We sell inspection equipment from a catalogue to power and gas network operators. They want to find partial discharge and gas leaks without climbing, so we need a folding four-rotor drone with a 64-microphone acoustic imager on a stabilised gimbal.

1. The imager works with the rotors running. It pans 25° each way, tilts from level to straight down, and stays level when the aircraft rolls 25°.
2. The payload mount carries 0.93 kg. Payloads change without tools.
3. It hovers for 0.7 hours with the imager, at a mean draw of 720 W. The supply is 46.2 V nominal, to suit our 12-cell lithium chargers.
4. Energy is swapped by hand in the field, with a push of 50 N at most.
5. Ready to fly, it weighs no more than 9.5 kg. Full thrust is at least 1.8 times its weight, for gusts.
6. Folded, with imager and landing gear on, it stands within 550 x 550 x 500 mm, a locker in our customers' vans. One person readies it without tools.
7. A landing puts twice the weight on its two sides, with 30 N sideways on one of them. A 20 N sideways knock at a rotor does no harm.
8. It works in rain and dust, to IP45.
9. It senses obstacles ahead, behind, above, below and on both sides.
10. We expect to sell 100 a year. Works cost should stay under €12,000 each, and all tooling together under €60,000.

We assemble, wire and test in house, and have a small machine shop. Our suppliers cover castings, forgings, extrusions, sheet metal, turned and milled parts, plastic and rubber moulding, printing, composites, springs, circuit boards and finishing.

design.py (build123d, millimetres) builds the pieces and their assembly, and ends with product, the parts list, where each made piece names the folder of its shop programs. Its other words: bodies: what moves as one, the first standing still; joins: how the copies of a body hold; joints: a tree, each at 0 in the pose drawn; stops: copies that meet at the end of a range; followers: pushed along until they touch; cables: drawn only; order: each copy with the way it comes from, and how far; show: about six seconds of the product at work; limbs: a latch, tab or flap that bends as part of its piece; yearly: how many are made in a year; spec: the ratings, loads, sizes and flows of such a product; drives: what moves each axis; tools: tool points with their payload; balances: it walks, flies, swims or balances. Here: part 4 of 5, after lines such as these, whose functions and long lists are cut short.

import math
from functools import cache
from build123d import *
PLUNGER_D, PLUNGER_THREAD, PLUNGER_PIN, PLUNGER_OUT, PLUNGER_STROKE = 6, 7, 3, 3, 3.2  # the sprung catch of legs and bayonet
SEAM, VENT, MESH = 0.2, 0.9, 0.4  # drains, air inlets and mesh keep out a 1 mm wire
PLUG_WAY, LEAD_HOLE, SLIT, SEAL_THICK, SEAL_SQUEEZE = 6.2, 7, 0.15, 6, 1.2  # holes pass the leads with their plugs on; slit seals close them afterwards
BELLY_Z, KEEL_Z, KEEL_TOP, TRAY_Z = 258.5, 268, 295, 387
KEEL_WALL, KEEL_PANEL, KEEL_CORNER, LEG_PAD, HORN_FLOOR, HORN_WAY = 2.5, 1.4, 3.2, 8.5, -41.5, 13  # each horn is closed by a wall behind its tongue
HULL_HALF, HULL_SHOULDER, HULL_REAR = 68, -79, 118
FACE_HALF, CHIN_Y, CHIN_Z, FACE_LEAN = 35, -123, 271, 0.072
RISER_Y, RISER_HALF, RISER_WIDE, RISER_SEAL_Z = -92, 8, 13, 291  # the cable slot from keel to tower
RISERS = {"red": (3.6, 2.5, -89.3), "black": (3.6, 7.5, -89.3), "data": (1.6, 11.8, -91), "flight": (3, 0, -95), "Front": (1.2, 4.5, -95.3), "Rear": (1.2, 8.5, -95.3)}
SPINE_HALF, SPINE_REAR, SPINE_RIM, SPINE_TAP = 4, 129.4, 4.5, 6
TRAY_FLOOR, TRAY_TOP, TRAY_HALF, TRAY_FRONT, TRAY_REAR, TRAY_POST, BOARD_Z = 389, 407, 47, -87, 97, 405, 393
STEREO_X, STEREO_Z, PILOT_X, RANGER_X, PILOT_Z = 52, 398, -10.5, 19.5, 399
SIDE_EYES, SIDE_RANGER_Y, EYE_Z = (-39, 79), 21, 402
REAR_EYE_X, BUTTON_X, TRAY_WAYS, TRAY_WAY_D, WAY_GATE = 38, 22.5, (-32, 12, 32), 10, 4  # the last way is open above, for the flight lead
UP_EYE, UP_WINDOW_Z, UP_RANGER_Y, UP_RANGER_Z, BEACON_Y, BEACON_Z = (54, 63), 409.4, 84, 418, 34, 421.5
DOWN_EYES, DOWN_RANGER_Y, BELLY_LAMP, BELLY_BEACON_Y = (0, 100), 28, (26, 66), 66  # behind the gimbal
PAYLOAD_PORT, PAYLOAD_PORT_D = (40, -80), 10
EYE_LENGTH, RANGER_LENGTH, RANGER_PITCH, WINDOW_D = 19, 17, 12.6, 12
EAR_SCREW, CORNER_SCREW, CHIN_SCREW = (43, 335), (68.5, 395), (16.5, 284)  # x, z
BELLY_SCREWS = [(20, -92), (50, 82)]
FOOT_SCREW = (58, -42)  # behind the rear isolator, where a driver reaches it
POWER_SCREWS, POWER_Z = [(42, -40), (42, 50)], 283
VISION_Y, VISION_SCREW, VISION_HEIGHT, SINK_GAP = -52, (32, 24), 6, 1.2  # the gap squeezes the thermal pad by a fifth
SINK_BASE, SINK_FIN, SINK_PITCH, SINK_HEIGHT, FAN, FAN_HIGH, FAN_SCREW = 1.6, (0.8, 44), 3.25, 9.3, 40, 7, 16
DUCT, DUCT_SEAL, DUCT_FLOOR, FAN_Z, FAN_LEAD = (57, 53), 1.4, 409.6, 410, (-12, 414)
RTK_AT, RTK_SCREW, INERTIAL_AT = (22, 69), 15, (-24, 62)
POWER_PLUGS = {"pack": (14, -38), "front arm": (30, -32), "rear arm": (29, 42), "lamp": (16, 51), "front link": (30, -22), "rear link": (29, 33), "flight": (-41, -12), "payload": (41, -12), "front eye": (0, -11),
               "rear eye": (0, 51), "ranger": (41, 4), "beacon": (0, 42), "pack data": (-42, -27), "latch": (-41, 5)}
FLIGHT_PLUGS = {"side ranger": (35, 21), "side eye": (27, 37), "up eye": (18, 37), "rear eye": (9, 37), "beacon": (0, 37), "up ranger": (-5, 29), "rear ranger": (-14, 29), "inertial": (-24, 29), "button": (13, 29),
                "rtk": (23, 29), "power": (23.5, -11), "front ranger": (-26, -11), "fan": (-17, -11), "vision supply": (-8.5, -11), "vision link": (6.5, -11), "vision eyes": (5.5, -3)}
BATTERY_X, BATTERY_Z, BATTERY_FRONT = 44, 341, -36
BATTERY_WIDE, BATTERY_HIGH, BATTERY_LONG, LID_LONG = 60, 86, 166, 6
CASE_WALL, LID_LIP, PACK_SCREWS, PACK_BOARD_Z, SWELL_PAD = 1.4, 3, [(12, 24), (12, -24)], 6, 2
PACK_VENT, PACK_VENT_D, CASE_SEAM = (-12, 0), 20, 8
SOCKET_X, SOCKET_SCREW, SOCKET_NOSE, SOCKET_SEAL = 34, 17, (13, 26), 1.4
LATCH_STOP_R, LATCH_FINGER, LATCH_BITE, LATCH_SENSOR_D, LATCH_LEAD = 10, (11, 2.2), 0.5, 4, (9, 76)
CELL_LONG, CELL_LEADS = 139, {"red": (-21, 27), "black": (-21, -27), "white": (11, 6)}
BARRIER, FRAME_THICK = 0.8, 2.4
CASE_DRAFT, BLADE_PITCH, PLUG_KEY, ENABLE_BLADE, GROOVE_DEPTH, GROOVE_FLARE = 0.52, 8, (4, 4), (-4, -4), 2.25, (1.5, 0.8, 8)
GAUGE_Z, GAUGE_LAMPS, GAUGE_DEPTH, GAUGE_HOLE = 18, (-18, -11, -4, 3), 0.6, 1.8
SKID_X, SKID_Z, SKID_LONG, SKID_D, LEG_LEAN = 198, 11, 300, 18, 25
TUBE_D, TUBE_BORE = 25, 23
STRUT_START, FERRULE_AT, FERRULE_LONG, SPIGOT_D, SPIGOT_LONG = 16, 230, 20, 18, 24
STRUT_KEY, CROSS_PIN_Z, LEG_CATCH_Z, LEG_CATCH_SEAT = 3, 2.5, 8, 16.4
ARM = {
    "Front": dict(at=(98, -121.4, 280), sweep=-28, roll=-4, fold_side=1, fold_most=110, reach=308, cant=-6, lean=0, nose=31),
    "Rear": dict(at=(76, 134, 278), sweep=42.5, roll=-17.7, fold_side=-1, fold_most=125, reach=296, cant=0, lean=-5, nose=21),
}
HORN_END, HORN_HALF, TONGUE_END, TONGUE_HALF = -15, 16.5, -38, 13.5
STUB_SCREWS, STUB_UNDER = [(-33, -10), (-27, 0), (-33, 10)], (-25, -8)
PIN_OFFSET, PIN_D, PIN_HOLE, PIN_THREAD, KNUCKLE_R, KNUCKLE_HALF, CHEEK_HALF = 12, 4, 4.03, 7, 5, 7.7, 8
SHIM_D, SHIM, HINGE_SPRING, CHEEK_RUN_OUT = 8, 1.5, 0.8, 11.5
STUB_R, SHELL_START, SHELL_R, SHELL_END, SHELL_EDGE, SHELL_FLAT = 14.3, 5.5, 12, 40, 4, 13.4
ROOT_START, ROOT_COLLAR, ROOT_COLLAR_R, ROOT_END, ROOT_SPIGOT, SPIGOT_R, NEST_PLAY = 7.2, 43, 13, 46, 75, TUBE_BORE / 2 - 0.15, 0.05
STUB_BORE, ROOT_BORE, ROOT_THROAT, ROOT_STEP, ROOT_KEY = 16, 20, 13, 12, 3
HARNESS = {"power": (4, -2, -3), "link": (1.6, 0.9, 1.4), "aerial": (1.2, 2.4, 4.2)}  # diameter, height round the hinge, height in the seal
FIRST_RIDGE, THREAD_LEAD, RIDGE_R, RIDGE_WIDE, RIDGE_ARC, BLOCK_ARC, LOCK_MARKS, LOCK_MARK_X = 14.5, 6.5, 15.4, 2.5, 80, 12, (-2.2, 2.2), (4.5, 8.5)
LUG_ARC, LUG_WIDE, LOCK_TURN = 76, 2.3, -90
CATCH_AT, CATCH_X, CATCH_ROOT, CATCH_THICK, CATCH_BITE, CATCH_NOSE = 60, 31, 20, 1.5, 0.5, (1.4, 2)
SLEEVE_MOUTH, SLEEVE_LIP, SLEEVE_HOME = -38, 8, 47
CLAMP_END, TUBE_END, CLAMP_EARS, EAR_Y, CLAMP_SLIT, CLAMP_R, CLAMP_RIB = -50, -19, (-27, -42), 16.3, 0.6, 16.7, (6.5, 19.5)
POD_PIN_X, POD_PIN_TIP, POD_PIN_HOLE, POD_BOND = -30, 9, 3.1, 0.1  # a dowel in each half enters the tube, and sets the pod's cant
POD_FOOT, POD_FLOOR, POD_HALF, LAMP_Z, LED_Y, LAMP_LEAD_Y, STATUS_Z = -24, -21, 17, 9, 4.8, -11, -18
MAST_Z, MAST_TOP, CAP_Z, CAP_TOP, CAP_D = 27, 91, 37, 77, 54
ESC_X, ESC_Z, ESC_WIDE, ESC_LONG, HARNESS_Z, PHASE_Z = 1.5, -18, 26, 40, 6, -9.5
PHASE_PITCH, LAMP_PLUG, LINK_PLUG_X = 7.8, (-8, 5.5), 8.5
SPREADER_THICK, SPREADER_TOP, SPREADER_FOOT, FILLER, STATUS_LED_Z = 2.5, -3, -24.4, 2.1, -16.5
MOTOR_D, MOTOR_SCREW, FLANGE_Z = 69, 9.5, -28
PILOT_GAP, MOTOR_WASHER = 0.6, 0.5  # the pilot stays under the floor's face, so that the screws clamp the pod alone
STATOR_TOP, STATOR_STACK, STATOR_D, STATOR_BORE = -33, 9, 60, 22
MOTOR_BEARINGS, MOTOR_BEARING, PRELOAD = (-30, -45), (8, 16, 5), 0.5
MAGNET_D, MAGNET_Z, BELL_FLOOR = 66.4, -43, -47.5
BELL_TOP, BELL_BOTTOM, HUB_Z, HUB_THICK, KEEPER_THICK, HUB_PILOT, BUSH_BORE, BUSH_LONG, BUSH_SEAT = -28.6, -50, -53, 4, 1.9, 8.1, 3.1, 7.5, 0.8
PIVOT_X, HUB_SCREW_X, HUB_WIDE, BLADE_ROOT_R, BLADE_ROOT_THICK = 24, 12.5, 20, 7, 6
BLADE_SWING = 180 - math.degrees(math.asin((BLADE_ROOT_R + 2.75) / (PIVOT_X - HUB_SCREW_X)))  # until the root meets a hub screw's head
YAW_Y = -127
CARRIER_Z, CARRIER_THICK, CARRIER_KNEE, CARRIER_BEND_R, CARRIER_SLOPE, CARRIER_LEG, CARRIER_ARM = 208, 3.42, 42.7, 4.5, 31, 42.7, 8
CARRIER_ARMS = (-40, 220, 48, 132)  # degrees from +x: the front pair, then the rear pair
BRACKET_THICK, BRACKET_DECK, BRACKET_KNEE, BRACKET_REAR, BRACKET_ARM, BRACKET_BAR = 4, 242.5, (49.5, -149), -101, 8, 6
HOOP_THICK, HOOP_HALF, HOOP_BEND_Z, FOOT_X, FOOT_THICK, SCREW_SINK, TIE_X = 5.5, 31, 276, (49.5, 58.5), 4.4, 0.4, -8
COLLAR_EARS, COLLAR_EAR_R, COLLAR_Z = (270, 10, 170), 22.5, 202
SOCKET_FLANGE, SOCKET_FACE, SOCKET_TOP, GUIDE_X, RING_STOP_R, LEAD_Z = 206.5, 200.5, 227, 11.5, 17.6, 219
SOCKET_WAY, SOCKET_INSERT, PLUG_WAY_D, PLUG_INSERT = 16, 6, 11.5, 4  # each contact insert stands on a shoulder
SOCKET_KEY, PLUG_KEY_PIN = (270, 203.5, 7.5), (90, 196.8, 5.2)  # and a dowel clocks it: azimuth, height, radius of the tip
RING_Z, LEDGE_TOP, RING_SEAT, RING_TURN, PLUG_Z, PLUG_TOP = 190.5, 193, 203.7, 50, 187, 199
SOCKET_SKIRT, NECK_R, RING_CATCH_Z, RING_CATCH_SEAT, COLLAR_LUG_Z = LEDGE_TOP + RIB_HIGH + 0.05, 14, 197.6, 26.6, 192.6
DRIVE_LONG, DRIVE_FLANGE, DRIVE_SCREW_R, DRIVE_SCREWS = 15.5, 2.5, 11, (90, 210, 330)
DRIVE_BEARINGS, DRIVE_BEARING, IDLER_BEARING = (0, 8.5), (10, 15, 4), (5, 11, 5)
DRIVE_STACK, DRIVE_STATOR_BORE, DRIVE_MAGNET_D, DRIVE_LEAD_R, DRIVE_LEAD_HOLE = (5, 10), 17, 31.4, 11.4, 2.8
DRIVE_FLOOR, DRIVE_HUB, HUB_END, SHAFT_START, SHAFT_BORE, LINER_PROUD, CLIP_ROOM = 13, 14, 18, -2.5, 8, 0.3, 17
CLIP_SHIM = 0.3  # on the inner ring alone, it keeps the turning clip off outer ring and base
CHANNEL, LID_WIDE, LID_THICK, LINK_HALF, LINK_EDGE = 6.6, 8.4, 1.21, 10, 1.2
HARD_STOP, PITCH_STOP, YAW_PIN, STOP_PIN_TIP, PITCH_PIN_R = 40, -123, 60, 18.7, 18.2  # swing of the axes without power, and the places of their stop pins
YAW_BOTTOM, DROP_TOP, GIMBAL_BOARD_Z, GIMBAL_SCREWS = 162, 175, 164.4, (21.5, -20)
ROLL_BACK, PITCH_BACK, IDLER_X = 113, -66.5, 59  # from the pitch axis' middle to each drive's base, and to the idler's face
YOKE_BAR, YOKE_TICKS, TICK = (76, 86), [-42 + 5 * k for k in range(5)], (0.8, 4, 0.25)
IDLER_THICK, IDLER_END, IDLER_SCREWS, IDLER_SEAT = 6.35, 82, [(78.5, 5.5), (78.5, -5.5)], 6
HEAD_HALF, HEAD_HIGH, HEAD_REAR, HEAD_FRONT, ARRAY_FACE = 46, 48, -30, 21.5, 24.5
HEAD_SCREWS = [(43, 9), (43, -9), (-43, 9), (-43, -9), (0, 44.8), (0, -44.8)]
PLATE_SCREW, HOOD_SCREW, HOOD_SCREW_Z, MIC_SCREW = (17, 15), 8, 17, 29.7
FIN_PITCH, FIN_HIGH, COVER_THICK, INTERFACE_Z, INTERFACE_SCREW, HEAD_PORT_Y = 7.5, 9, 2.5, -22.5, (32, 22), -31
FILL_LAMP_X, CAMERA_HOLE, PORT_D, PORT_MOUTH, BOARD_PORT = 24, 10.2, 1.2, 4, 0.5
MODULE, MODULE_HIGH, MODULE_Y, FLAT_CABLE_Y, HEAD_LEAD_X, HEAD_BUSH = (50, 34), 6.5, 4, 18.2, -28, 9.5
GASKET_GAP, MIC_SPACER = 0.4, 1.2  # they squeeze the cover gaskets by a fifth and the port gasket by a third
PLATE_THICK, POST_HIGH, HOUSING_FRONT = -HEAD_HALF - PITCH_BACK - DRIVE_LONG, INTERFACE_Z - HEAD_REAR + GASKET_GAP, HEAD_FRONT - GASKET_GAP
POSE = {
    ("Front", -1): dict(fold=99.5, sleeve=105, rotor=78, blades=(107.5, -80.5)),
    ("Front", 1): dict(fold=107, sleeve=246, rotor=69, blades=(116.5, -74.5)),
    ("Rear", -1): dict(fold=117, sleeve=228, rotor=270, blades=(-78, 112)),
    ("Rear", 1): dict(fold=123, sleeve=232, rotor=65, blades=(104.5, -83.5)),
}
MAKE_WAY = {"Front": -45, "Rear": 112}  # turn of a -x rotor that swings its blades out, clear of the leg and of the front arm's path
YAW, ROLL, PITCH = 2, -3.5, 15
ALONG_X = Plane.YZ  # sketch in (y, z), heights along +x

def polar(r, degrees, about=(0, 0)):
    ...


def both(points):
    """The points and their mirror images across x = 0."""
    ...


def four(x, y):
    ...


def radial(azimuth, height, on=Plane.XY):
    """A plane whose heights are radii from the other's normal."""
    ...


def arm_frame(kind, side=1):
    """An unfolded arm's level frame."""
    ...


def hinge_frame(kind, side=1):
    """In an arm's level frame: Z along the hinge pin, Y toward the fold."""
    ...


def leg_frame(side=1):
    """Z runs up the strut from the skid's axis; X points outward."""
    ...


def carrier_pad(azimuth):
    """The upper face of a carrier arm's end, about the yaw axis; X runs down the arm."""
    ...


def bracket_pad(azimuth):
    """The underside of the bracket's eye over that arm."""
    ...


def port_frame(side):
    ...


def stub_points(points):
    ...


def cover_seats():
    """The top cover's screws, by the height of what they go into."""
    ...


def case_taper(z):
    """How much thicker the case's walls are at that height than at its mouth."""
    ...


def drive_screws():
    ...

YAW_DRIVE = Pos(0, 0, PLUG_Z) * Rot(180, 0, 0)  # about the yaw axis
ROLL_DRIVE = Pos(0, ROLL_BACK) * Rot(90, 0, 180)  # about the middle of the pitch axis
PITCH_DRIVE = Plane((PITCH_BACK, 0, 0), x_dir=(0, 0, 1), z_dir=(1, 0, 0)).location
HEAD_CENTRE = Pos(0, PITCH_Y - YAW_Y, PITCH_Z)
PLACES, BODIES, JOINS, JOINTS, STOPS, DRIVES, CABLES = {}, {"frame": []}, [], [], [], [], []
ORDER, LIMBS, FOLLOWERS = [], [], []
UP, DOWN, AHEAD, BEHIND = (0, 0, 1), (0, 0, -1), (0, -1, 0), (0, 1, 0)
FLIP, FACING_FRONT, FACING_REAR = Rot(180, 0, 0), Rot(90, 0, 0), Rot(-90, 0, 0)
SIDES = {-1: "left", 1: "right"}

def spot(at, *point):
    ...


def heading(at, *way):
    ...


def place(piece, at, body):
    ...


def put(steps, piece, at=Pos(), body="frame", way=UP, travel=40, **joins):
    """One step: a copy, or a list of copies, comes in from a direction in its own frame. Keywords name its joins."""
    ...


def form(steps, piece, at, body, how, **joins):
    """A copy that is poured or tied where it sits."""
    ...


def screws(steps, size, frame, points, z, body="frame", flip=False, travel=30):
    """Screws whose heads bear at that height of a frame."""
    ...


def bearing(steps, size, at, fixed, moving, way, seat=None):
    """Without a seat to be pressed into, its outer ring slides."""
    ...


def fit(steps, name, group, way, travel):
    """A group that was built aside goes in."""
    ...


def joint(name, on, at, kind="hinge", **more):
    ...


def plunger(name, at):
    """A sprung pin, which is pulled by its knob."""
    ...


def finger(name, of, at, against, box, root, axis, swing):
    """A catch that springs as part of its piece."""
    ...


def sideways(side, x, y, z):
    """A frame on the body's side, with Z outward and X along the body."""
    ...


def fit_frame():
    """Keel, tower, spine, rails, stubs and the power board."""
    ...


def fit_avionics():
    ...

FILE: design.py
def fit_covers():
    steps = []
    cover = put(steps, "Top cover")
    put(steps, "Beacon", Pos(0, BEACON_Y, BEACON_Z), glue=cover)
    put(steps, "Rangefinder", Pos(0, UP_RANGER_Y, UP_RANGER_Z - 1 - RANGER_LENGTH), way=DOWN, glue=cover)
    for at in (Pos(0, UP_RANGER_Y, UP_RANGER_Z), Pos(0, HULL_REAR, EYE_Z) * FACING_REAR, *[sideways(side, HULL_HALF, SIDE_RANGER_Y, EYE_Z) for side in SIDES]):
        put(steps, "Ranger window", at * Pos(0, 0, -1), travel=15, glue=cover)
    rear = [Pos(side * REAR_EYE_X, HULL_REAR, EYE_Z) * FACING_REAR for side in SIDES]
    for at in (*rear, *[sideways(side, HULL_HALF, y, EYE_Z) for side in SIDES for y in SIDE_EYES], *[Pos(x, y, UP_WINDOW_Z + 1) for x, y in both([UP_EYE])]):
        put(steps, "Camera window", at * Pos(0, 0, -1), travel=15, glue=cover)
    put(steps, "Outlet mesh", Pos(0, VISION_Y, FAN_Z + FAN_HIGH + 3.8 - MESH), way=DOWN, glue=cover)
    put(steps, "Fan", Pos(0, VISION_Y, FAN_Z), way=DOWN)
    screws(steps, "2.2x6.5", Pos(0, VISION_Y), [(way * FAN_SCREW, way * FAN_SCREW) for way in (1, -1)], FAN_Z + FAN_HIGH - 2.5, flip=True)
    put(steps, "Power button", Pos(BUTTON_X, HULL_REAR, EYE_Z) * FACING_REAR, glue=cover)
    for side in SIDES:
        put(steps, "Port cover", port_frame(side), travel=15, press=cover)
    fit(ORDER, "top cover", steps, UP, 60)
    for points, seat in cover_seats():
        screws(ORDER, "M2.5x8", Pos(), points, seat + 3)
    steps = []
    belly = put(steps, "Belly cover")
    put(steps, "Vision camera", [Pos(0, y, BELLY_Z + EYE_LENGTH) * FLIP for y in DOWN_EYES], way=DOWN, glue=belly)
    put(steps, "Rangefinder", Pos(0, DOWN_RANGER_Y, BELLY_Z + 1 + RANGER_LENGTH) * FLIP, way=DOWN, glue=belly)
    put(steps, "Ranger window", Pos(0, DOWN_RANGER_Y, BELLY_Z + 1) * FLIP, travel=15, glue=belly)
    put(steps, "Belly lamp", [Pos(x, y, BELLY_Z) * FLIP for x, y in both([BELLY_LAMP])], glue=belly)
    put(steps, "Beacon", Pos(0, BELLY_BEACON_Y, BELLY_Z) * FLIP, glue=belly)
    put(steps, "Payload receptacle", Pos(*PAYLOAD_PORT, BELLY_Z) * FLIP, glue=belly)
    fit(ORDER, "belly", steps, DOWN, 30)
    screws(ORDER, "M2.5x8", Pos(), both(BELLY_SCREWS), KEEL_Z - 3, flip=True)
    screws(ORDER, "M2.5x8", Pos(), stub_points([STUB_UNDER]), KEEL_Z - 3, flip=True)
    steps = []
    nose = put(steps, "Nose")
    put(steps, "Rangefinder", Pos(RANGER_X, RANGER_LENGTH - 123, PILOT_Z) * FACING_FRONT * Rot(0, 0, 90), way=DOWN, glue=nose)
    fit(ORDER, "nose", steps, AHEAD, 70)
    screws(ORDER, "2.2x16", FACING_FRONT, both([EAR_SCREW]), 112.5)
    screws(ORDER, "2.2x9.5", FACING_FRONT, both([CORNER_SCREW]), 84)


def arm_frames(kind, side):
    """Hinge (Y toward the fold), folded root, pod and rotor."""
    arm, pose, level = ARM[kind], POSE[kind, side], arm_frame(kind, side)
    hinge = level * hinge_frame(kind, side)
    root = hinge * Pos(0, PIN_OFFSET) * Rot(0, 0, pose["fold"]) * Pos(0, -PIN_OFFSET)
    pod_at = root * hinge.inverse() * level * Pos(arm["reach"], 0) * Rot(side * arm["cant"], 0, 0) * Rot(0, -arm["lean"], 0)
    return hinge, root, pod_at, pod_at * Rot(0, 0, pose["rotor"])


def blade_frame(rotor, end, fold):
    return rotor * Rot(0, 0, 180 * end) * Pos(PIVOT_X, 0, HUB_Z - HUB_THICK - 1 - BLADE_ROOT_THICK / 2) * Rot(0, 0, fold)


def fit_motor(steps, name, pod_at, rotor_at, after):
    """Builds a motor and brings it under its pod. The shaft is pressed into the lower bearing while the base's bore is open to the anvil; the upper bearing goes on afterwards."""
    arm, rotor, motor, bell_steps, upper_steps, (upper, lower) = f"{name} arm", f"{name} rotor", [], [], [], MOTOR_BEARINGS
    base = put(motor, "Motor base", pod_at, arm)
    put(motor, "Base mesh", pod_at * Pos(0, 0, FLANGE_Z - MESH), arm, DOWN, glue=base)
    put(upper_steps, "Rotor preload spring", pod_at * Pos(0, 0, upper - PRELOAD), arm, travel=20)
    inner = [bearing(upper_steps, 688, pod_at * Pos(0, 0, upper), arm, rotor, UP), bearing(motor, 688, pod_at * Pos(0, 0, lower), arm, rotor, DOWN, base)]
    coils = put(motor, "Rotor stator", pod_at, arm, DOWN, glue=base)
    bell = put(bell_steps, "Bell", rotor_at, rotor)
    put(bell_steps, "Bell mesh", rotor_at * Pos(0, 0, BELL_FLOOR), rotor, glue=bell)
    magnets = put(bell_steps, "Rotor magnets", rotor_at, rotor, glue=bell)
    shaft = put(bell_steps, "Motor shaft", rotor_at, rotor, press=bell)
    JOINS.extend([ring, shaft, "press"] for ring in inner)
    fit(motor, f"{name} bell", bell_steps, heading(pod_at, *DOWN), 45)
    motor += upper_steps
    top = upper + MOTOR_BEARING[2]
    put(motor, "Washer M4", rotor_at * Pos(0, 0, top), rotor, travel=15)
    screws(motor, "M4x8", rotor_at, [(0, 0)], top + 0.8, rotor)
    fit(steps, f"{name} motor", motor, heading(pod_at, *DOWN), 40)
    form(steps, "Pilot filler", pod_at * Pos(0, 0, POD_FLOOR - PILOT_GAP), arm, "poured", glue=base)
    spreader, corners, seat = put(steps, "Heat spreader", pod_at, arm), four(MOTOR_SCREW, MOTOR_SCREW), POD_FLOOR + SPREADER_THICK
    put(steps, "Spring washer M3", [pod_at * Pos(x, y, seat) for x, y in corners], arm, travel=45)
    screws(steps, "M3x12", pod_at, corners, seat + MOTOR_WASHER, arm, travel=45)
    joint(rotor, arm, pod_at, after=after)
    DRIVES.append({"joint": rotor, "by": [coils, magnets], "rated": 0.8, "peak": 1.5, "speed": 25200, "brake": False})
    return spreader


def fit_propeller(order, name, rotor_at, folds, hand, after):
    """It is stacked up on the bench, hub plate down, and goes on to its motor whole."""
    rotor, under, pivots, steps = f"{name} rotor", HUB_Z - HUB_THICK, both([(PIVOT_X, 0)]), []
    put(steps, "Hub plate", rotor_at * Pos(0, 0, under), rotor, DOWN)
    put(steps, "Pivot bush", [rotor_at * Pos(x, y, under - BUSH_LONG) for x, y in pivots], rotor, DOWN)
    put(steps, "Nylon washer", [rotor_at * Pos(x, y, under - 1) for x, y in pivots], rotor, DOWN)
    bodies = [f"{name} blade {end + 1}" for end in (0, 1)]
    blades = [place(f"{hand} blade", blade_frame(rotor_at, end, folds[end]), bodies[end]) for end in (0, 1)]
    steps.append({"put": blades, "from": heading(rotor_at, *DOWN), "travel": 60})
    springs = put(steps, "Wave washer M5", [rotor_at * Pos(x, y, under - BUSH_LONG) for x, y in pivots], rotor, DOWN, 60)
    put(steps, "Hub keeper", rotor_at * Pos(0, 0, under - BUSH_LONG - KEEPER_THICK), rotor, DOWN, 60)
    screws(steps, "M3x14", rotor_at, pivots, under - BUSH_LONG - KEEPER_THICK, rotor, flip=True, travel=60)
    fit(order, f"{name} propeller", steps, heading(rotor_at, *DOWN), 30)
    heads = screws(order, "M3x8 cap", rotor_at, both([(HUB_SCREW_X, 0)]), under, rotor, flip=True)
    for end in (0, 1):
        ends = [round(way * BLADE_SWING - folds[end], 1) for way in (-1, 1)]
        joint(bodies[end], rotor, blade_frame(rotor_at, end, folds[end]), range=ends, holds_by=[springs[end], blades[end]], after={**after, bodies[1 - end]: -folds[1 - end]})
        STOPS.extend({"joint": bodies[end], "at": at, "between": [blades[end], heads[end]]} for at in ends)


def unfolding(stages, sides=SIDES):
    """The first so many stages of getting ready: folded blades out of the way, front arms, rear arms, sleeves on, sleeves locked, blades spread."""
    moves = [{} for _ in range(6)]
    for (kind, side), pose in POSE.items():
        if side in sides:
            name = f"{kind.lower()} {SIDES[side]}"
            moves[0][f"{name} rotor"] = -side * MAKE_WAY[kind]
            moves[1 if kind == "Front" else 2][f"{name} arm"] = -pose["fold"]
            moves[3][f"{name} sleeve.slide"] = SLEEVE_HOME - pose["sleeve"]
            moves[4][f"{name} sleeve.turn"] = LOCK_TURN
            moves[5].update({f"{name} blade {end + 1}": -fold for end, fold in enumerate(pose["blades"])})
    return moves[:stages]


def done(stages, sides=SIDES, but=None):
    return {name: value for move in unfolding(stages, sides) for name, value in move.items() if name != but}


def sleeve_travel(kind, side):
    """From the cone to the pod's clamp."""
    return [end - POSE[kind, side]["sleeve"] for end in (SLEEVE_HOME, ARM[kind]["reach"] + CLAMP_END - SLEEVE_LIP)]


def hand_of(kind, side):
    """Seen from above, diagonal rotors turn the same way."""
    return 1 if (kind == "Front") == (side < 0) else -1


def fit_arm(kind, side, stub_name):
    arm, pose, name = ARM[kind], POSE[kind, side], f"{kind.lower()} {SIDES[side]}"
    hinge, root_at, pod_at, rotor_at = arm_frames(kind, side)
    body, sleeve_body, steps, base_steps, top_steps, slider = f"{name} arm", f"{name} sleeve", [], [], [], []
    clear_sleeve = {f"front {SIDES[side]} sleeve.slide": sleeve_travel("Front", side)[1]}
    opened, level = done(3, [side]), pod_at * Rot(0, arm["lean"], 0)
    face = pod_at * Plane((arm["nose"], 0, 0), x_dir=(0, 1, 0), z_dir=(1, 0, 0)).location
    pin_at = hinge * Pos(0, PIN_OFFSET) * (Pos() if side * arm["fold_side"] > 0 else FLIP)

    root = put(steps, "Arm root", root_at, body)
    put(steps, "Dowel 2x4", root_at * radial(0, ROOT_END + ROOT_KEY / 2, ALONG_X).location * Pos(0, 0, TUBE_D / 2 - 4.1), body, travel=10, glue=root)
    carbon = put(steps, f"{kind} tube", level * Pos(-arm["reach"], 0) * ALONG_X.location, body, glue=root)
    sleeve_at = root_at * Pos(pose["sleeve"], 0) * ALONG_X.location * Rot(0, 0, CATCH_AT)
    sleeve = put(slider, "Sleeve", sleeve_at, sleeve_body)
    o_ring = put(slider, "O-ring", sleeve_at * Pos(0, 0, SLEEVE_LIP / 2), sleeve_body, travel=15)
    fit(steps, sleeve_body, slider, heading(root_at, 1, 0, 0), arm["reach"] + 40 - pose["sleeve"])

    joint(body, "frame", hinge * Pos(0, PIN_OFFSET), range=[-pose["fold"], arm["fold_most"] - pose["fold"]], after=done(1, [side]) if kind == "Front" else {**done(2, [side]), **clear_sleeve})
    swing = JOINTS[-1]
    base = put(base_steps, f"{kind} pod base", pod_at, body, glue=carbon)
    put(base_steps, "Dowel 3x6", level * Pos(POD_PIN_X, 0, -POD_PIN_TIP) * FLIP, body, DOWN, 20, glue=base)
    spreader = fit_motor(base_steps, name, pod_at, rotor_at, done(6, [side], f"{name} rotor"))
    put(base_steps, "Controller board", pod_at * Plane((ESC_X + 1.6, 0, ESC_Z + ESC_LONG / 2), x_dir=(0, -1, 0), z_dir=(-1, 0, 0)).location, body, (0, 1, 0), glue=base)
    form(base_steps, "Gap filler", pod_at, body, "poured", glue=spreader)
    put(base_steps, "Status lens", face * Pos(0, STATUS_Z, -0.2), body, travel=20, glue=base)
    fit(steps, f"{name} pod base", base_steps, heading(level, *DOWN), 60)

    top = put(top_steps, f"{kind} pod top", pod_at, body, clamp=carbon)
    put(top_steps, "Dowel 3x6", level * Pos(POD_PIN_X, 0, POD_PIN_TIP), body, DOWN, 20, glue=top)
    lamp = put(top_steps, "Lamp board", face * Pos(0, LAMP_Z, -4), body, travel=20, glue=top)
    put(top_steps, "Reflector", face * Pos(0, LAMP_Z, -3), body, travel=20, glue=lamp)
    put(top_steps, "Lamp lens", face * Pos(0, LAMP_Z, -1), body, travel=20, glue=top)
    fit(steps, f"{name} pod top", top_steps, heading(level, *UP), 60)
    screws(steps, "2.9x13", level, [(x, way * EAR_Y) for x in CLAMP_EARS for way in (1, -1)], 5, body, travel=40)
    if kind == "Front":
        put(steps, "Radio antenna", pod_at * Pos(18, 0, MAST_Z - 1), body, glue=top)
        put(steps, "Mast", pod_at, body, travel=80, glue=top)
    else:
        put(steps, "RTK antenna", pod_at * Pos(0, 0, CAP_Z - 1), body, glue=top)
        put(steps, "RTK cap", pod_at, body, travel=50, glue=top)
    fit_propeller(steps, name, rotor_at, pose["blades"], "CCW" if hand_of(kind, side) > 0 else "CW", opened)
    knuckle = root_at * Pos(0, PIN_OFFSET)
    put(steps, "Wave washer M4", knuckle * Pos(0, 0, CHEEK_HALF - SHIM - HINGE_SPRING), body, travel=10)
    shim = put(steps, "Shim", knuckle * Pos(0, 0, CHEEK_HALF - SHIM), body, travel=10)
    put(steps, "Shim", knuckle * Pos(0, 0, -CHEEK_HALF), body, DOWN, 10, glue=root)

    fit(ORDER, body, steps, heading(hinge * Rot(0, 0, 70), 1, 0, 0), 60)
    screws_at = pin_at * Pos(0, 0, STUB_R)
    put(ORDER, "Hinge pin", screws_at, travel=40)
    put(ORDER, "Lock nut M3", pin_at * Pos(0, 0, -STUB_R - 4), way=DOWN, travel=12)
    swing["holds_by"] = [shim, stub_name]
    STOPS.extend({"joint": body, "at": at, "between": [root, stub_name]} for at in swing["range"])
    slide = sleeve_travel(kind, side)
    # On the tube its O-ring keeps the sleeve in place. On the stub its thread, of 4 degrees' lead, locks itself, and the catch keeps it from working loose.
    joint(sleeve_body, body, sleeve_at, "turn-slide", range=slide, holds_by=[o_ring, carbon], after=opened)
    STOPS.extend({"joint": f"{sleeve_body}.slide", "at": at, "between": [sleeve, other]} for at, other in zip(slide, (root, base)))
    hinge_z, outside = CATCH_ROOT - SLEEVE_HOME, RIDGE_R + 0.3 + CATCH_THICK
    finger(f"{name} catch", sleeve, sleeve_at, root, [[13.5, -4.3, hinge_z], [outside + 0.1, 4.3, CATCH_X - SLEEVE_HOME + 2.9]], [outside - CATCH_THICK / 2, 0, hinge_z], [0, 1, 0], 3.2)


def key_frame(key):
    """At the tip of a contact insert's dowel; Z runs outward."""
    azimuth, height, tip = key
    return radial(azimuth, height).location * Pos(0, 0, tip)


def fit_mount(gimbal_steps, plug):
    """The socket half of the bayonet, carrier, isolators and bracket, built up on the gimbal's plug."""
    axis, coupling, ring_steps, socket_steps = Pos(0, YAW_Y), list(gimbal_steps), [], []
    put(ring_steps, "Collar", axis)
    ring = put(ring_steps, "Lock ring", axis, "lock ring")
    fit(coupling, "ring", ring_steps, UP, 30)
    coupling[-1]["turn"] = {"at": spot(axis, 0, 0, RING_Z), "axis": list(UP), "angle": RING_TURN}
    socket = put(socket_steps, "Payload socket", axis)
    put(socket_steps, "Dowel 2x8", [axis * Pos(x, y, SOCKET_FACE - 4) for x, y in both([(GUIDE_X, 0)])], way=DOWN, glue=socket)
    dowel = put(socket_steps, "Dowel 2x8", axis * Pos(0, RING_STOP_R, CARRIER_Z - 4), way=DOWN, glue=socket)
    put(socket_steps, "Dowel 2x8", axis * key_frame(SOCKET_KEY), travel=15, glue=socket)
    put(socket_steps, "Socket contacts", axis * Pos(0, 0, SOCKET_FACE), way=DOWN, glue=socket)
    put(socket_steps, "Cushion", axis * Pos(0, 0, SOCKET_FACE - 2), way=DOWN, glue=socket)
    fit(coupling, "socket", socket_steps, UP, 40)
    step, catch = plunger("ring catch", axis * radial(90, RING_CATCH_Z).location * Pos(0, 0, RING_CATCH_SEAT - PLUNGER_THREAD))
    coupling.append(step)
    put(coupling, "Carrier", axis)
    put(coupling, "Cable bush", axis * Pos(0, 9, LEAD_Z) * FACING_REAR, glue=socket)
    screws(coupling, "M2x8", axis, [polar(COLLAR_EAR_R, azimuth) for azimuth in COLLAR_EARS], CARRIER_Z + CARRIER_THICK)
    for azimuth in CARRIER_ARMS:
        put(coupling, "Isolator", bracket_pad(azimuth))
        screws(coupling, "M3x8", axis * carrier_pad(azimuth), [(0, 0)], -CARRIER_THICK, flip=True)
    bracket = put(coupling, "Bracket", travel=70)
    for azimuth in CARRIER_ARMS:
        screws(coupling, "M3x10 countersunk", bracket_pad(azimuth), [(0, 0)], BRACKET_THICK - SCREW_SINK, travel=15)
    form(coupling, "Cable tie", Pos(TIE_X, BRACKET_REAR, BRACKET_DECK) * ALONG_X.location, "frame", "tied", tie=bracket)
    fit(ORDER, "payload mount", coupling, DOWN, 80)
    screws(ORDER, "M3x20", Pos(), both([FOOT_SCREW]), BELLY_Z - FOOT_THICK, flip=True, travel=22)
    screws(ORDER, "M3x20 countersunk", FACING_FRONT, both([CHIN_SCREW]), HOOP_THICK - SCREW_SINK - CHIN_Y)
    put(ORDER, "Payload lead plug", Pos(*PAYLOAD_PORT, BELLY_Z) * FLIP, travel=8)
    joint("lock ring", "frame", axis * Pos(0, 0, RING_Z), range=[0, RING_TURN], holds_by=[ring, catch], after={"ring catch": PLUNGER_STROKE})
    next(j for j in JOINTS if j["name"] == "plug")["holds_by"] = [plug, ring]
    STOPS.extend({"joint": "lock ring", "at": at, "between": [ring, dowel]} for at in (0, RING_TURN))


def build_drive(name, at, turn, fixed):
    """One gimbal drive, as a list of steps; turn is the angle at which it stands. The front bearing is pressed on to the shaft first, and slides into the base with it."""
    steps, cup_steps, turned, (rear, front) = [], [], at * Rot(0, 0, turn), DRIVE_BEARINGS
    base = put(steps, "Drive base", at, fixed)
    put(steps, "Drive preload spring", at * Pos(0, 0, front - PRELOAD), fixed, travel=15)
    inner = [bearing(steps, 6700, at * Pos(0, 0, rear), fixed, name, DOWN, base)]
    put(steps, "Flange liner", at * Pos(0, -DRIVE_LEAD_R), fixed, travel=10, glue=base)
    put(steps, "Angle board", at * Pos(0, 0, DRIVE_FLANGE), fixed, glue=base)
    coils = put(steps, "Drive stator", at, fixed, glue=base)
    cup = put(cup_steps, "Drive cup", turned, name)
    magnets = put(cup_steps, "Drive magnets", turned, name, DOWN, glue=cup)
    shaft = put(cup_steps, "Drive shaft", turned, name, DOWN, press=cup)
    inner.append(bearing(cup_steps, 6700, at * Pos(0, 0, front), fixed, name, DOWN))
    put(cup_steps, "Shaft liner", turned * Pos(0, 0, SHAFT_START - LINER_PROUD), name, glue=shaft)
    JOINS.extend([ring, shaft, "press"] for ring in inner)
    fit(steps, f"{name} cup", cup_steps, heading(at, *UP), 30)
    put(steps, "Clip shim", turned * Pos(0, 0, -CLIP_SHIM), name, DOWN, 10)
    put(steps, "Clip", turned * Pos(0, 0, -CLIP_SHIM - 1), name, DOWN, 10, snap=shaft)
    DRIVES.append({"joint": name, "by": [coils, magnets], "rated": 0.06, "peak": 0.15, "speed": 90, "brake": False})
    return steps


def gimbal_frames():
    yawed = Pos(0, YAW_Y) * Rot(0, 0, YAW)
    rolled = yawed * HEAD_CENTRE * Rot(0, ROLL, 0)
    return yawed, rolled, rolled * Rot(-PITCH, 0, 0) * FACING_FRONT


def build_head(at):
    body, steps, front, rear = "pitch", [], [], []
    array = put(front, "Array plate", at, body)
    membrane = put(front, "Membrane", at * Pos(0, 0, HEAD_FRONT - 0.2), body, DOWN, glue=array)
    gasket = put(front, "Port gasket", at * Pos(0, 0, HEAD_FRONT - 1.7), body, DOWN, glue=membrane)
    put(front, "Spacer", [at * Pos(x, y, HEAD_FRONT - MIC_SPACER) for x, y in four(MIC_SCREW, MIC_SCREW)], body, DOWN)
    board = put(front, "Microphone board", at * Pos(0, 0, HEAD_FRONT - MIC_SPACER) * Rot(0, 180, 0), body, glue=gasket)
    back = HEAD_FRONT - MIC_SPACER - 1.6
    screws(front, "M2x5", at, four(MIC_SCREW, MIC_SCREW), back, body, flip=True)
    put(front, "Head camera", at * Pos(0, 0, back), body, DOWN, glue=board)
    put(front, "Fill lamp", [at * Pos(side * FILL_LAMP_X, 0, back) for side in SIDES], body, DOWN, glue=board)

    lid_at = at * Pos(0, 0, HEAD_REAR - GASKET_GAP)
    lid = put(rear, "Rear cover", lid_at, body)
    put(rear, "Thermal pad", lid_at * Pos(0, MODULE_Y), body, glue=lid)
    stack = []
    interface = put(stack, "Interface board", at * Pos(0, 0, INTERFACE_Z + 1.6) * Rot(0, 180, 0), body)
    put(stack, "Processor module", lid_at * Pos(0, MODULE_Y, POST_HIGH - MODULE_HIGH), body, DOWN, solder=interface)
    fit(rear, "processor", stack, heading(at, *UP), 30)
    screws(rear, "M2.5x6", at, four(*INTERFACE_SCREW), INTERFACE_Z + 1.6, body)
    put(rear, "Port cover", lid_at * Pos(0, HEAD_PORT_Y, -COVER_THICK) * FLIP * Rot(0, 0, 90), body, press=lid)

    housing = put(steps, "Head housing", at, body)
    put(steps, "Wide cable bush", at * Pos(-HEAD_HALF, 0) * ALONG_X.location, body, DOWN, 15, glue=housing)
    idler = bearing(steps, 685, at * Pos(HEAD_HALF - IDLER_BEARING[2], 0) * ALONG_X.location, body, "roll", UP, housing)
    put(steps, "Cover gasket", at * Pos(0, 0, HEAD_FRONT - 0.5), body)
    fit(steps, "array", front, heading(at, *UP), 40)
    screws(steps, "M2.5x8 countersunk", at, HEAD_SCREWS, ARRAY_FACE, body)
    put(steps, "Cover gasket", lid_at, body, DOWN)
    fit(steps, "rear cover", rear, heading(at, *DOWN), 40)
    screws(steps, "M2.5x8", lid_at, HEAD_SCREWS, -COVER_THICK, body, flip=True)
    hood = put(steps, "Hood", at, body)
    screws(steps, "M2x6", at * Pos(0, 0, HOOD_SCREW_Z) * FACING_FRONT, both([(HOOD_SCREW, 0)]), HEAD_HIGH + 1.5, body)
    put(steps, "Liner", at, body, travel=70, glue=hood)
    return steps, idler


def build_gimbal():
    yawed, rolled, head_at = gimbal_frames()
    axis, yaw_at, roll_at, pitch_at = Pos(0, YAW_Y), Pos(0, YAW_Y) * YAW_DRIVE, yawed * HEAD_CENTRE * ROLL_DRIVE, rolled * PITCH_DRIVE
    joint("plug", "frame", axis * Pos(0, 0, PLUG_TOP) * FLIP, "slide", range=[0, PLUG_TOP - RING_Z + 3], comes_out=True, after={"ring catch": PLUNGER_STROKE, "lock ring": RING_TURN})
    joint("yaw", "plug", axis * Pos(0, 0, PLUG_Z), range=[-30 - YAW, 30 - YAW])
    joint("roll", "yaw", roll_at, range=[-30 + ROLL, 30 + ROLL])
    joint("pitch", "roll", pitch_at * FLIP, range=[-120 - PITCH, 0])  # -120 to 0 under control; without power it rests 15 up, on its stop pin

    yoke_steps, pitch_steps = [], build_drive("pitch", pitch_at, -PITCH, "roll")
    plate_at = pitch_at * Rot(0, 0, -PITCH) * Pos(0, 0, DRIVE_LONG)
    pitch_plate = put(pitch_steps, "Pitch plate", plate_at, "pitch")
    stop_pin = put(pitch_steps, "Dowel 2x8", plate_at * Pos(-PITCH_PIN_R, 0, PLATE_THICK - 8), "pitch", travel=15, glue=pitch_plate)
    screws(pitch_steps, "M2x5", plate_at, drive_screws(), PLATE_THICK - 2, "pitch")
    yoke = put(yoke_steps, "Yoke", rolled, "roll")
    put(yoke_steps, "Dowel 2x4", rolled * radial(90, DRIVE_LONG + 2, Plane(ROLL_DRIVE)).location * Pos(0, 0, STOP_PIN_TIP - 4), "roll", travel=10, glue=yoke)
    put(yoke_steps, "Yoke liner", rolled * ROLL_DRIVE * Pos(0, 0, ROLL_BACK - YOKE_BAR[1] - LINER_PROUD), "roll", DOWN, 20, glue=yoke)
    STOPS.append({"joint": "pitch", "at": 0, "between": [stop_pin, yoke]})
    fit(yoke_steps, "pitch drive", pitch_steps, heading(pitch_at, *UP), 30)
    screws(yoke_steps, "M2x4", pitch_at, drive_screws(), -2, "roll", flip=True)
    put(yoke_steps, "Barrel cap", pitch_at, "roll", DOWN, glue=yoke)
    fit(yoke_steps, "roll drive", build_drive("roll", roll_at, -ROLL, "yaw"), heading(roll_at, *DOWN), 30)
    screws(yoke_steps, "M2x6", rolled * ROLL_DRIVE, drive_screws(), DRIVE_LONG + 4, "roll")
    put(yoke_steps, "Yoke lid", rolled * Pos(0, 0, -LINK_HALF), "roll", DOWN, 20, glue=yoke)
    head_steps, idler = build_head(head_at)
    fit(yoke_steps, "head", head_steps, heading(head_at, *UP), 90)
    screws(yoke_steps, "M2.5x10", plate_at, four(*PLATE_SCREW), 0, "pitch", flip=True, travel=40)
    idler_at, idler_steps = rolled * Pos(IDLER_X - IDLER_THICK, 0) * ALONG_X.location, []
    idler_arm = put(idler_steps, "Idler arm", idler_at, "roll")
    pin = put(idler_steps, "Idler pin", idler_at, "roll", DOWN, press=idler_arm)
    JOINS.append([idler, pin, "glue"])
    fit(yoke_steps, "idler", idler_steps, heading(idler_at, *UP), 30)
    screws(yoke_steps, "M3x12", idler_at, IDLER_SCREWS, IDLER_THICK, "roll")

    steps, yaw_steps = [], build_drive("yaw", yaw_at, -YAW, "plug")
    plug = put(yaw_steps, "Plug", axis, "plug")
    screws(yaw_steps, "M2x8", yaw_at, drive_screws(), -6, "plug", flip=True)
    put(yaw_steps, "Dowel 2x6", axis * radial(YAW_PIN, PLUG_Z + 1.5).location * Pos(0, 0, STOP_PIN_TIP - 6), "plug", travel=15, glue=plug)
    put(yaw_steps, "Dowel 2x8", axis * key_frame(PLUG_KEY_PIN), "plug", travel=15, glue=plug)
    put(yaw_steps, "Plug contacts", axis * Pos(0, 0, PLUG_TOP - PLUG_INSERT), "plug", glue=plug)
    arm = put(steps, "Drop arm", yawed, "yaw")
    fit(steps, "yaw drive", yaw_steps, UP, 40)
    screws(steps, "M2x4", yawed * YAW_DRIVE, drive_screws(), DRIVE_LONG + 2, "yaw")
    put(steps, "Gimbal board", yawed * Pos(0, 0, GIMBAL_BOARD_Z), "yaw", DOWN)
    put(steps, "Yaw cap", yawed * Pos(0, 0, YAW_BOTTOM), "yaw", DOWN)
    screws(steps, "M2x8", yawed, [(0, y) for y in GIMBAL_SCREWS], YAW_BOTTOM, "yaw", flip=True, travel=15)
    put(steps, "Dust cap", yawed * Pos(0, -31, GIMBAL_BOARD_Z + 2.7) * FACING_FRONT, "yaw", travel=15, press=arm)
    fit(steps, "yoke", yoke_steps, heading(roll_at, *UP), 60)
    screws(steps, "M2x4", roll_at, drive_screws(), -2, "yaw", flip=True)
    put(steps, "Barrel cap", roll_at, "yaw", DOWN, glue=arm)
    put(steps, "Drop arm lid", yawed * Pos(LINK_HALF - LID_THICK, 0) * ALONG_X.location, "yaw", travel=20, glue=arm)
    return steps, plug

def fit_leg(side):
    """It plugs into its socket, where a cross pin keys it and a sprung pin holds it."""
    at, body, steps, top_steps = leg_frame(side), f"{SIDES[side]} leg", [], []
    top, mouth = at * Pos(0, 0, FERRULE_AT), at * Pos(0, 0, FERRULE_AT + FERRULE_LONG)
    skid = put(steps, "Skid", at * FACING_FRONT, body)
    tee = put(steps, "Tee", at, body, AHEAD, 200, glue=skid)
    for way in (FACING_FRONT, Rot(0, 0, 180) * FACING_FRONT):
        put(steps, "Skid cap", Pos(side * SKID_X, 0, SKID_Z) * way * Pos(0, 0, SKID_LONG / 2), body, press=skid)
    strut = put(steps, "Strut", at, body, glue=tee)
    ferrule = put(top_steps, "Ferrule", top, body)
    put(top_steps, "Dowel 2x4", top * radial(180, FERRULE_LONG - 3 - STRUT_KEY / 2).location * Pos(0, 0, 11.4), body, travel=10, glue=ferrule)
    put(top_steps, "Dowel 3x24", mouth * radial(90, CROSS_PIN_Z).location * Pos(0, 0, -12), body, travel=30, glue=ferrule)
    fit(steps, f"{body} ferrule", top_steps, heading(at, *UP), 40)
    JOINS.append([ferrule, strut, "glue"])
    ORDER.extend([{"group": body, "steps": steps}, {"put": [f"@{body}"], "path": [heading(at, 0, 0, -SPIGOT_LONG - 2), [0, 0, -40]]}])
    seat = mouth * radial(180, LEG_CATCH_Z).location * Pos(0, 0, LEG_CATCH_SEAT)
    put(ORDER, "Insert M6", seat, travel=16, press=f"Leg socket-{list(SIDES).index(side) + 1}")
    step, catch = plunger(f"{body} catch", seat * Pos(0, 0, -PLUNGER_THREAD))
    ORDER.append(step)
    joint(body, "frame", mouth * FLIP, "slide", range=[0, SPIGOT_LONG + 5], comes_out=True, lifted=True, holds_by=[ferrule, catch], after={f"{body} catch": PLUNGER_STROKE})


def battery_frame(side):
    return Plane((side * BATTERY_X, BATTERY_FRONT, BATTERY_Z), x_dir=(side, 0, 0), z_dir=(0, 1, 0)).location


def fit_batteries():
    long = BATTERY_LONG - LID_LONG
    for side, hand in SIDES.items():
        at, body, steps, inside = battery_frame(side), f"{hand} battery", [], []
        case = put(steps, "Battery case", at, body)
        put(steps, "Light pipe", [at * Pos(BATTERY_WIDE / 2 - GAUGE_DEPTH - 1.9, y, GAUGE_Z) * ALONG_X.location for y in GAUGE_LAMPS], body, travel=10, glue=case)
        cells = put(inside, "Cell stack", at * Pos(0, 0, long - CELL_LONG), body)
        middle = long - CELL_LONG / 2
        for turn in (0, 180):
            wall = Rot(0, 0, turn) * Pos(BATTERY_WIDE / 2 - CASE_WALL - case_taper(middle), 0, middle) * Rot(0, 90 + CASE_DRAFT, 0)
            put(inside, "Swell pad", at * wall * Pos(0, 0, -SWELL_PAD), body, travel=20, glue=cells)
        barrier = put(inside, "Cell barrier", at * Pos(0, 0, long - CELL_LONG - BARRIER), body, DOWN, glue=cells)
        frame = put(inside, "Board frame", at, body, DOWN, glue=barrier)
        board = put(inside, "Battery board", at * Pos(0, 0, PACK_BOARD_Z), body, DOWN, glue=frame)
        put(inside, "Battery plug", at * Pos(SOCKET_X - BATTERY_X, 0), body, DOWN, solder=board, glue=case)
        fit(steps, f"{body} cells", inside, BEHIND, 180)
        screws(steps, "2.2x13", at, PACK_SCREWS, 0, body, flip=True)
        lid_steps = []
        lid = put(lid_steps, "Battery lid", at * Pos(0, 0, long), body, glue=case)
        put(lid_steps, "Pack vent", at * Pos(*PACK_VENT, long + LID_LONG - 3.3), body, DOWN, 20, glue=lid)
        fit(steps, f"{body} lid", lid_steps, BEHIND, 40)
        fit(ORDER, body, steps, BEHIND, 220)
        joint(body, "frame", at, "slide", range=[0, 170], comes_out=True, after={"latch": 90})
    at = Plane((0, SPINE_REAR, BATTERY_Z), x_dir=(-1, 0, 0), z_dir=(0, 1, 0)).location
    dowel = put(ORDER, "Dowel 2x8", at * Pos(0, LATCH_STOP_R, -5), glue="Spine-1")
    put(ORDER, "Pivot bush", at * Pos(0, 0, -BUSH_SEAT))
    put(ORDER, "Nylon washer", at)
    steps = []
    latch = put(steps, "Latch", at * Pos(0, 0, 1), "latch")
    put(steps, "Latch magnet", at * Pos(0, -LATCH_STOP_R, 1), "latch", DOWN, 10, glue=latch)
    fit(ORDER, "latch", steps, BEHIND, 40)
    spring = put(ORDER, "Latch spring", at * Pos(0, 0, BUSH_LONG - 0.8))
    put(ORDER, "Wide washer M3", at * Pos(0, 0, BUSH_LONG))
    screws(ORDER, "M3x14", at, [(0, 0)], BUSH_LONG + 0.8)
    joint("latch", "frame", at, range=[0, 90], holds_by=[spring, latch])
    STOPS.extend({"joint": "latch", "at": angle, "between": [latch, dowel]} for angle in (0, 90))
    (long, thick), edge = LATCH_FINGER, LATCH_STOP_R + 1.05
    finger("latch finger", latch, at * Pos(0, 0, 1), dowel, [[2 - long, edge - 0.7, -0.1], [3, edge + thick + 0.1, BLADE_ROOT_THICK + 0.1]], [2 - long, edge + thick / 2, 0], [0, 0, 1], 4)


STUBS = fit_frame()
fit_avionics()
for arm_key, stub_copy in STUBS.items():
    fit_arm(*arm_key, stub_copy)
fit_covers()
fit_mount(*build_gimbal())
for leg_side in SIDES:
    fit_leg(leg_side)
fit_batteries()


# ---------------------------------------------------------------- Electrics
# Rails
#   46.2 V, 60 A peak: two packs, each behind its own 60 A fuse and a two-way switch in its minus lead, which first charges the bus through 47 ohms.
#     Each pack measures the voltage across its open switch, and closes it only within 0.5 V of zero; a pack that finds the bus held elsewhere stays open, and blocks take-off.
#     No diode stands between them, so braking rotors charge the packs. The power board measures the bus too.
#   12 V, 5 A: step-down converter on the power board, for flight board, vision module, fan, beacons and lamps: 2.8 A in all.
#   12 V, 5.25 A peak: a second converter, switched, for the payload alone, which also has a CAN bus of its own. Behind it a shunt trips it at 5.5 A, backed by a fast 4 A fuse; all its contacts bear 6 A.
#   5 V, 2 A and 3.3 V, 2 A: converters on flight and power board, for cameras, rangefinders, inertial unit and RTK receiver; pods, gimbal and head make their own.
# Loads and inputs
#   Rotor motors, 15 A peak each: a three-phase bridge on the controller board in each pod, sensorless; a 2 x 1.5 mm2 pair and a CAN link through the arm, then three phase wires.
#   Arm lamps: the controller board, by the lamp lead. Antennas: a coaxial lead each, beside the harness, to the vision module (front) or the RTK receiver (rear).
#   Gimbal motors, 1.5 A peak each: three bridges on the gimbal board; their Hall sensors sit on the angle boards; a drive lead each. At the start each axis finds its stop pin,
#     and counts pole pairs from there.
#   Imager: payload lead, bayonet contacts, then the micro-coaxial bundle through the three hollow shafts; a flat cable to the microphone board, which carries camera and fill lamps.
#   Upper cameras: vision module or flight board; rangefinders, fan, beacon, inertial unit, RTK receiver and power button: flight board, which carries two compasses.
#   Belly sensors, lamps, the packs' data and the latch sensor: power board. An open latch blocks take-off.
#   Vision module: a supply lead and two data leads to latching plugs on the flight board.
#   The latching power button joins the packs' short enable blades to their plus, and each pack then holds itself on. It lets go, which cuts the drives, only when its blade has been open
#     for two seconds and it gives less than 2 A: on the ground, or when it is drawn. In flight an open button or lead is only reported; the pilot's stop command cuts the bridges.


def cable(d, finish, *runs):
    """Each run is a body, a frame, and the points of the way in that frame."""
    corners = [(body, Vector(spot(at, *point))) for body, at, points in runs for point in points]
    way, through = corners[:1], []
    for (body, start), (next_body, end) in zip(corners, corners[1:]):
        step = (end - start).normalized() * 7
        way += [(body, start + step), (next_body, end - step)] * ((end - start).length > 21) + [(next_body, end)]
    for k, (body, here) in enumerate(way):
        legs = [way[j + 1][1] - way[j][1] for j in (k - 1, k) if 0 <= j < len(way) - 1]
        along = sum((leg / leg.length**2 for leg in legs), Vector()).normalized()
        through.append([body, [round(v, 2) for v in here], [round(v, 3) for v in along]])
    CABLES.append({"d": d, "finish": f"{finish} rubber", "through": through})


def lead(d, finish, *points):
    cable(d, finish, ("frame", Pos(), points))


def power_plug(name, side=1):
    return (side * POWER_PLUGS[name][0], POWER_PLUGS[name][1], POWER_Z - 1.6)


def flight_plug(name, side=1):
    return (side * FLIGHT_PLUGS[name][0], FLIGHT_PLUGS[name][1], BOARD_Z + 1.6)


def riser(name, side=1):
    """Down through the seal in the keel's roof."""
    _, x, y = RISERS[name]
    return [(side * x, y, RISER_SEAL_Z + SEAL_THICK + 2), (side * x, y, RISER_SEAL_Z - 2)]


def wire_arm(kind, side):
    hinge, root_at, pod_at, _ = arm_frames(kind, side)
    body, fold = f"{kind.lower()} {SIDES[side]} arm", POSE[kind, side]["fold"]
    front, level = kind == "Front", pod_at * Rot(0, ARM[kind]["lean"], 0)
    lift = math.copysign(1, heading(hinge, *UP)[2])

    def through_arm(name):
        """Through the horn's seal and along the stub, round the hinge pin and down the tube, where the slack lies when the arm is out."""
        _, z, sealed = HARNESS[name]
        straight = [(x, 0, sealed * lift) for x in (HORN_FLOOR - SEAL_THICK - 1.5, TONGUE_END, -24, HORN_END)]
        loop = (*polar(PIN_OFFSET, fold / 2 - 90, (0, PIN_OFFSET)), z * lift)
        return [("frame", hinge, [*straight, (0, 0, z * lift), loop]), (body, root_at, [(4, 0, z * lift), (20, 0, z * lift), (80, 0, z * lift), (160, 4, z * lift)]), (body, level, [(-50, 0, z), (-19, 0, z)])]

    start = [power_plug("front arm", side), (side * 32, -50, 274), (side * 38, -78, 277)] if front else [power_plug("rear arm", side), (side * 34, 62, 274), (side * 36, 90, 276)]
    cable(4, "black", ("frame", Pos(), start), *through_arm("power"), (body, pod_at, [(ESC_X, 0, HARNESS_Z)]))
    start = [power_plug("front link", side), (side * 36, -30, 272), (side * 37, -52, 274), (side * 42, -76, 279)] if front else [power_plug("rear link", side), (side * 37, 40, 273), (side * 38, 62, 275), (side * 40, 88, 279)]
    cable(1.6, "yellow", ("frame", Pos(), start), *through_arm("link"), (body, pod_at, [(-8, -5, 3), (ESC_X, -LINK_PLUG_X, HARNESS_Z)]))
    if front:
        end = [(side * 24, VISION_Y - 21, BOARD_Z + 4), (side * 25, -79.5, 397), (side * 31, -85, PILOT_Z)]
    else:
        end = [(RTK_AT[0] + side * 8, RTK_AT[1] - 8, BOARD_Z + 4), (side * 20 + 10, 48, 403), (side * 43, 10, 398), (side * 43, -70, 398), (side * 36, -80, 403), (side * 33, -85, PILOT_Z + 2)]
    lane = 0 if front else 2
    down = [(side * (32 + lane), -97.5, PILOT_Z - 2), (side * (30 + lane), -101.5, 380), (side * (RISERS[kind][1] + 2), -97.5, 310), *riser(kind, side)]
    keel = [(9, -97, 283), (26, -98.5, 282.5), (44, -96, 284)] if front else [(13, -97, 285), (27, -97, 286.5), (36, -86, 286), (47.5, -62, 279), (47.5, -50, 275.5), (47.5, 55, 275.5), (39, 78, 282), (36, 92, 283)]
    keel = [(side * x, y, z) for x, y, z in keel]
    aerial = [(-6, 3, 4), (-2, 3, 14), (0, 3, 22), (9, 0, MAST_Z - 4), (11, 0, MAST_Z + 4), (17.5, 0, MAST_Z + 9)] if front else [(-8, 0, 8), (-6, 0, 22), (-6, 0, CAP_Z - 1)]
    cable(1.2, "grey", ("frame", Pos(), end + down + keel), *through_arm("aerial"), (body, pod_at, aerial))
    for k, finish in zip((-1, 0, 1), ("red", "yellow", "black")):
        hole, y = (k - 0.25) * PHASE_PITCH, 1.9 * k
        cable(1.8, finish, (body, pod_at, [(ESC_X, hole, PHASE_Z), (-4, hole, PHASE_Z), (-11.5, y, -14), (-13.6, y, -20), (-15.2, y, -24.5), (-19.4, y, -27.4), (-21, y, STATOR_TOP + 3)]))
    nose = ARM[kind]["nose"]
    cable(1.4, "white", (body, pod_at, [(ESC_X + 1.6, -LAMP_PLUG[0], LAMP_PLUG[1]), (nose - 12, 2, LAMP_Z + LAMP_LEAD_Y + 1), (nose - 4, 0, LAMP_Z + LAMP_LEAD_Y)]))
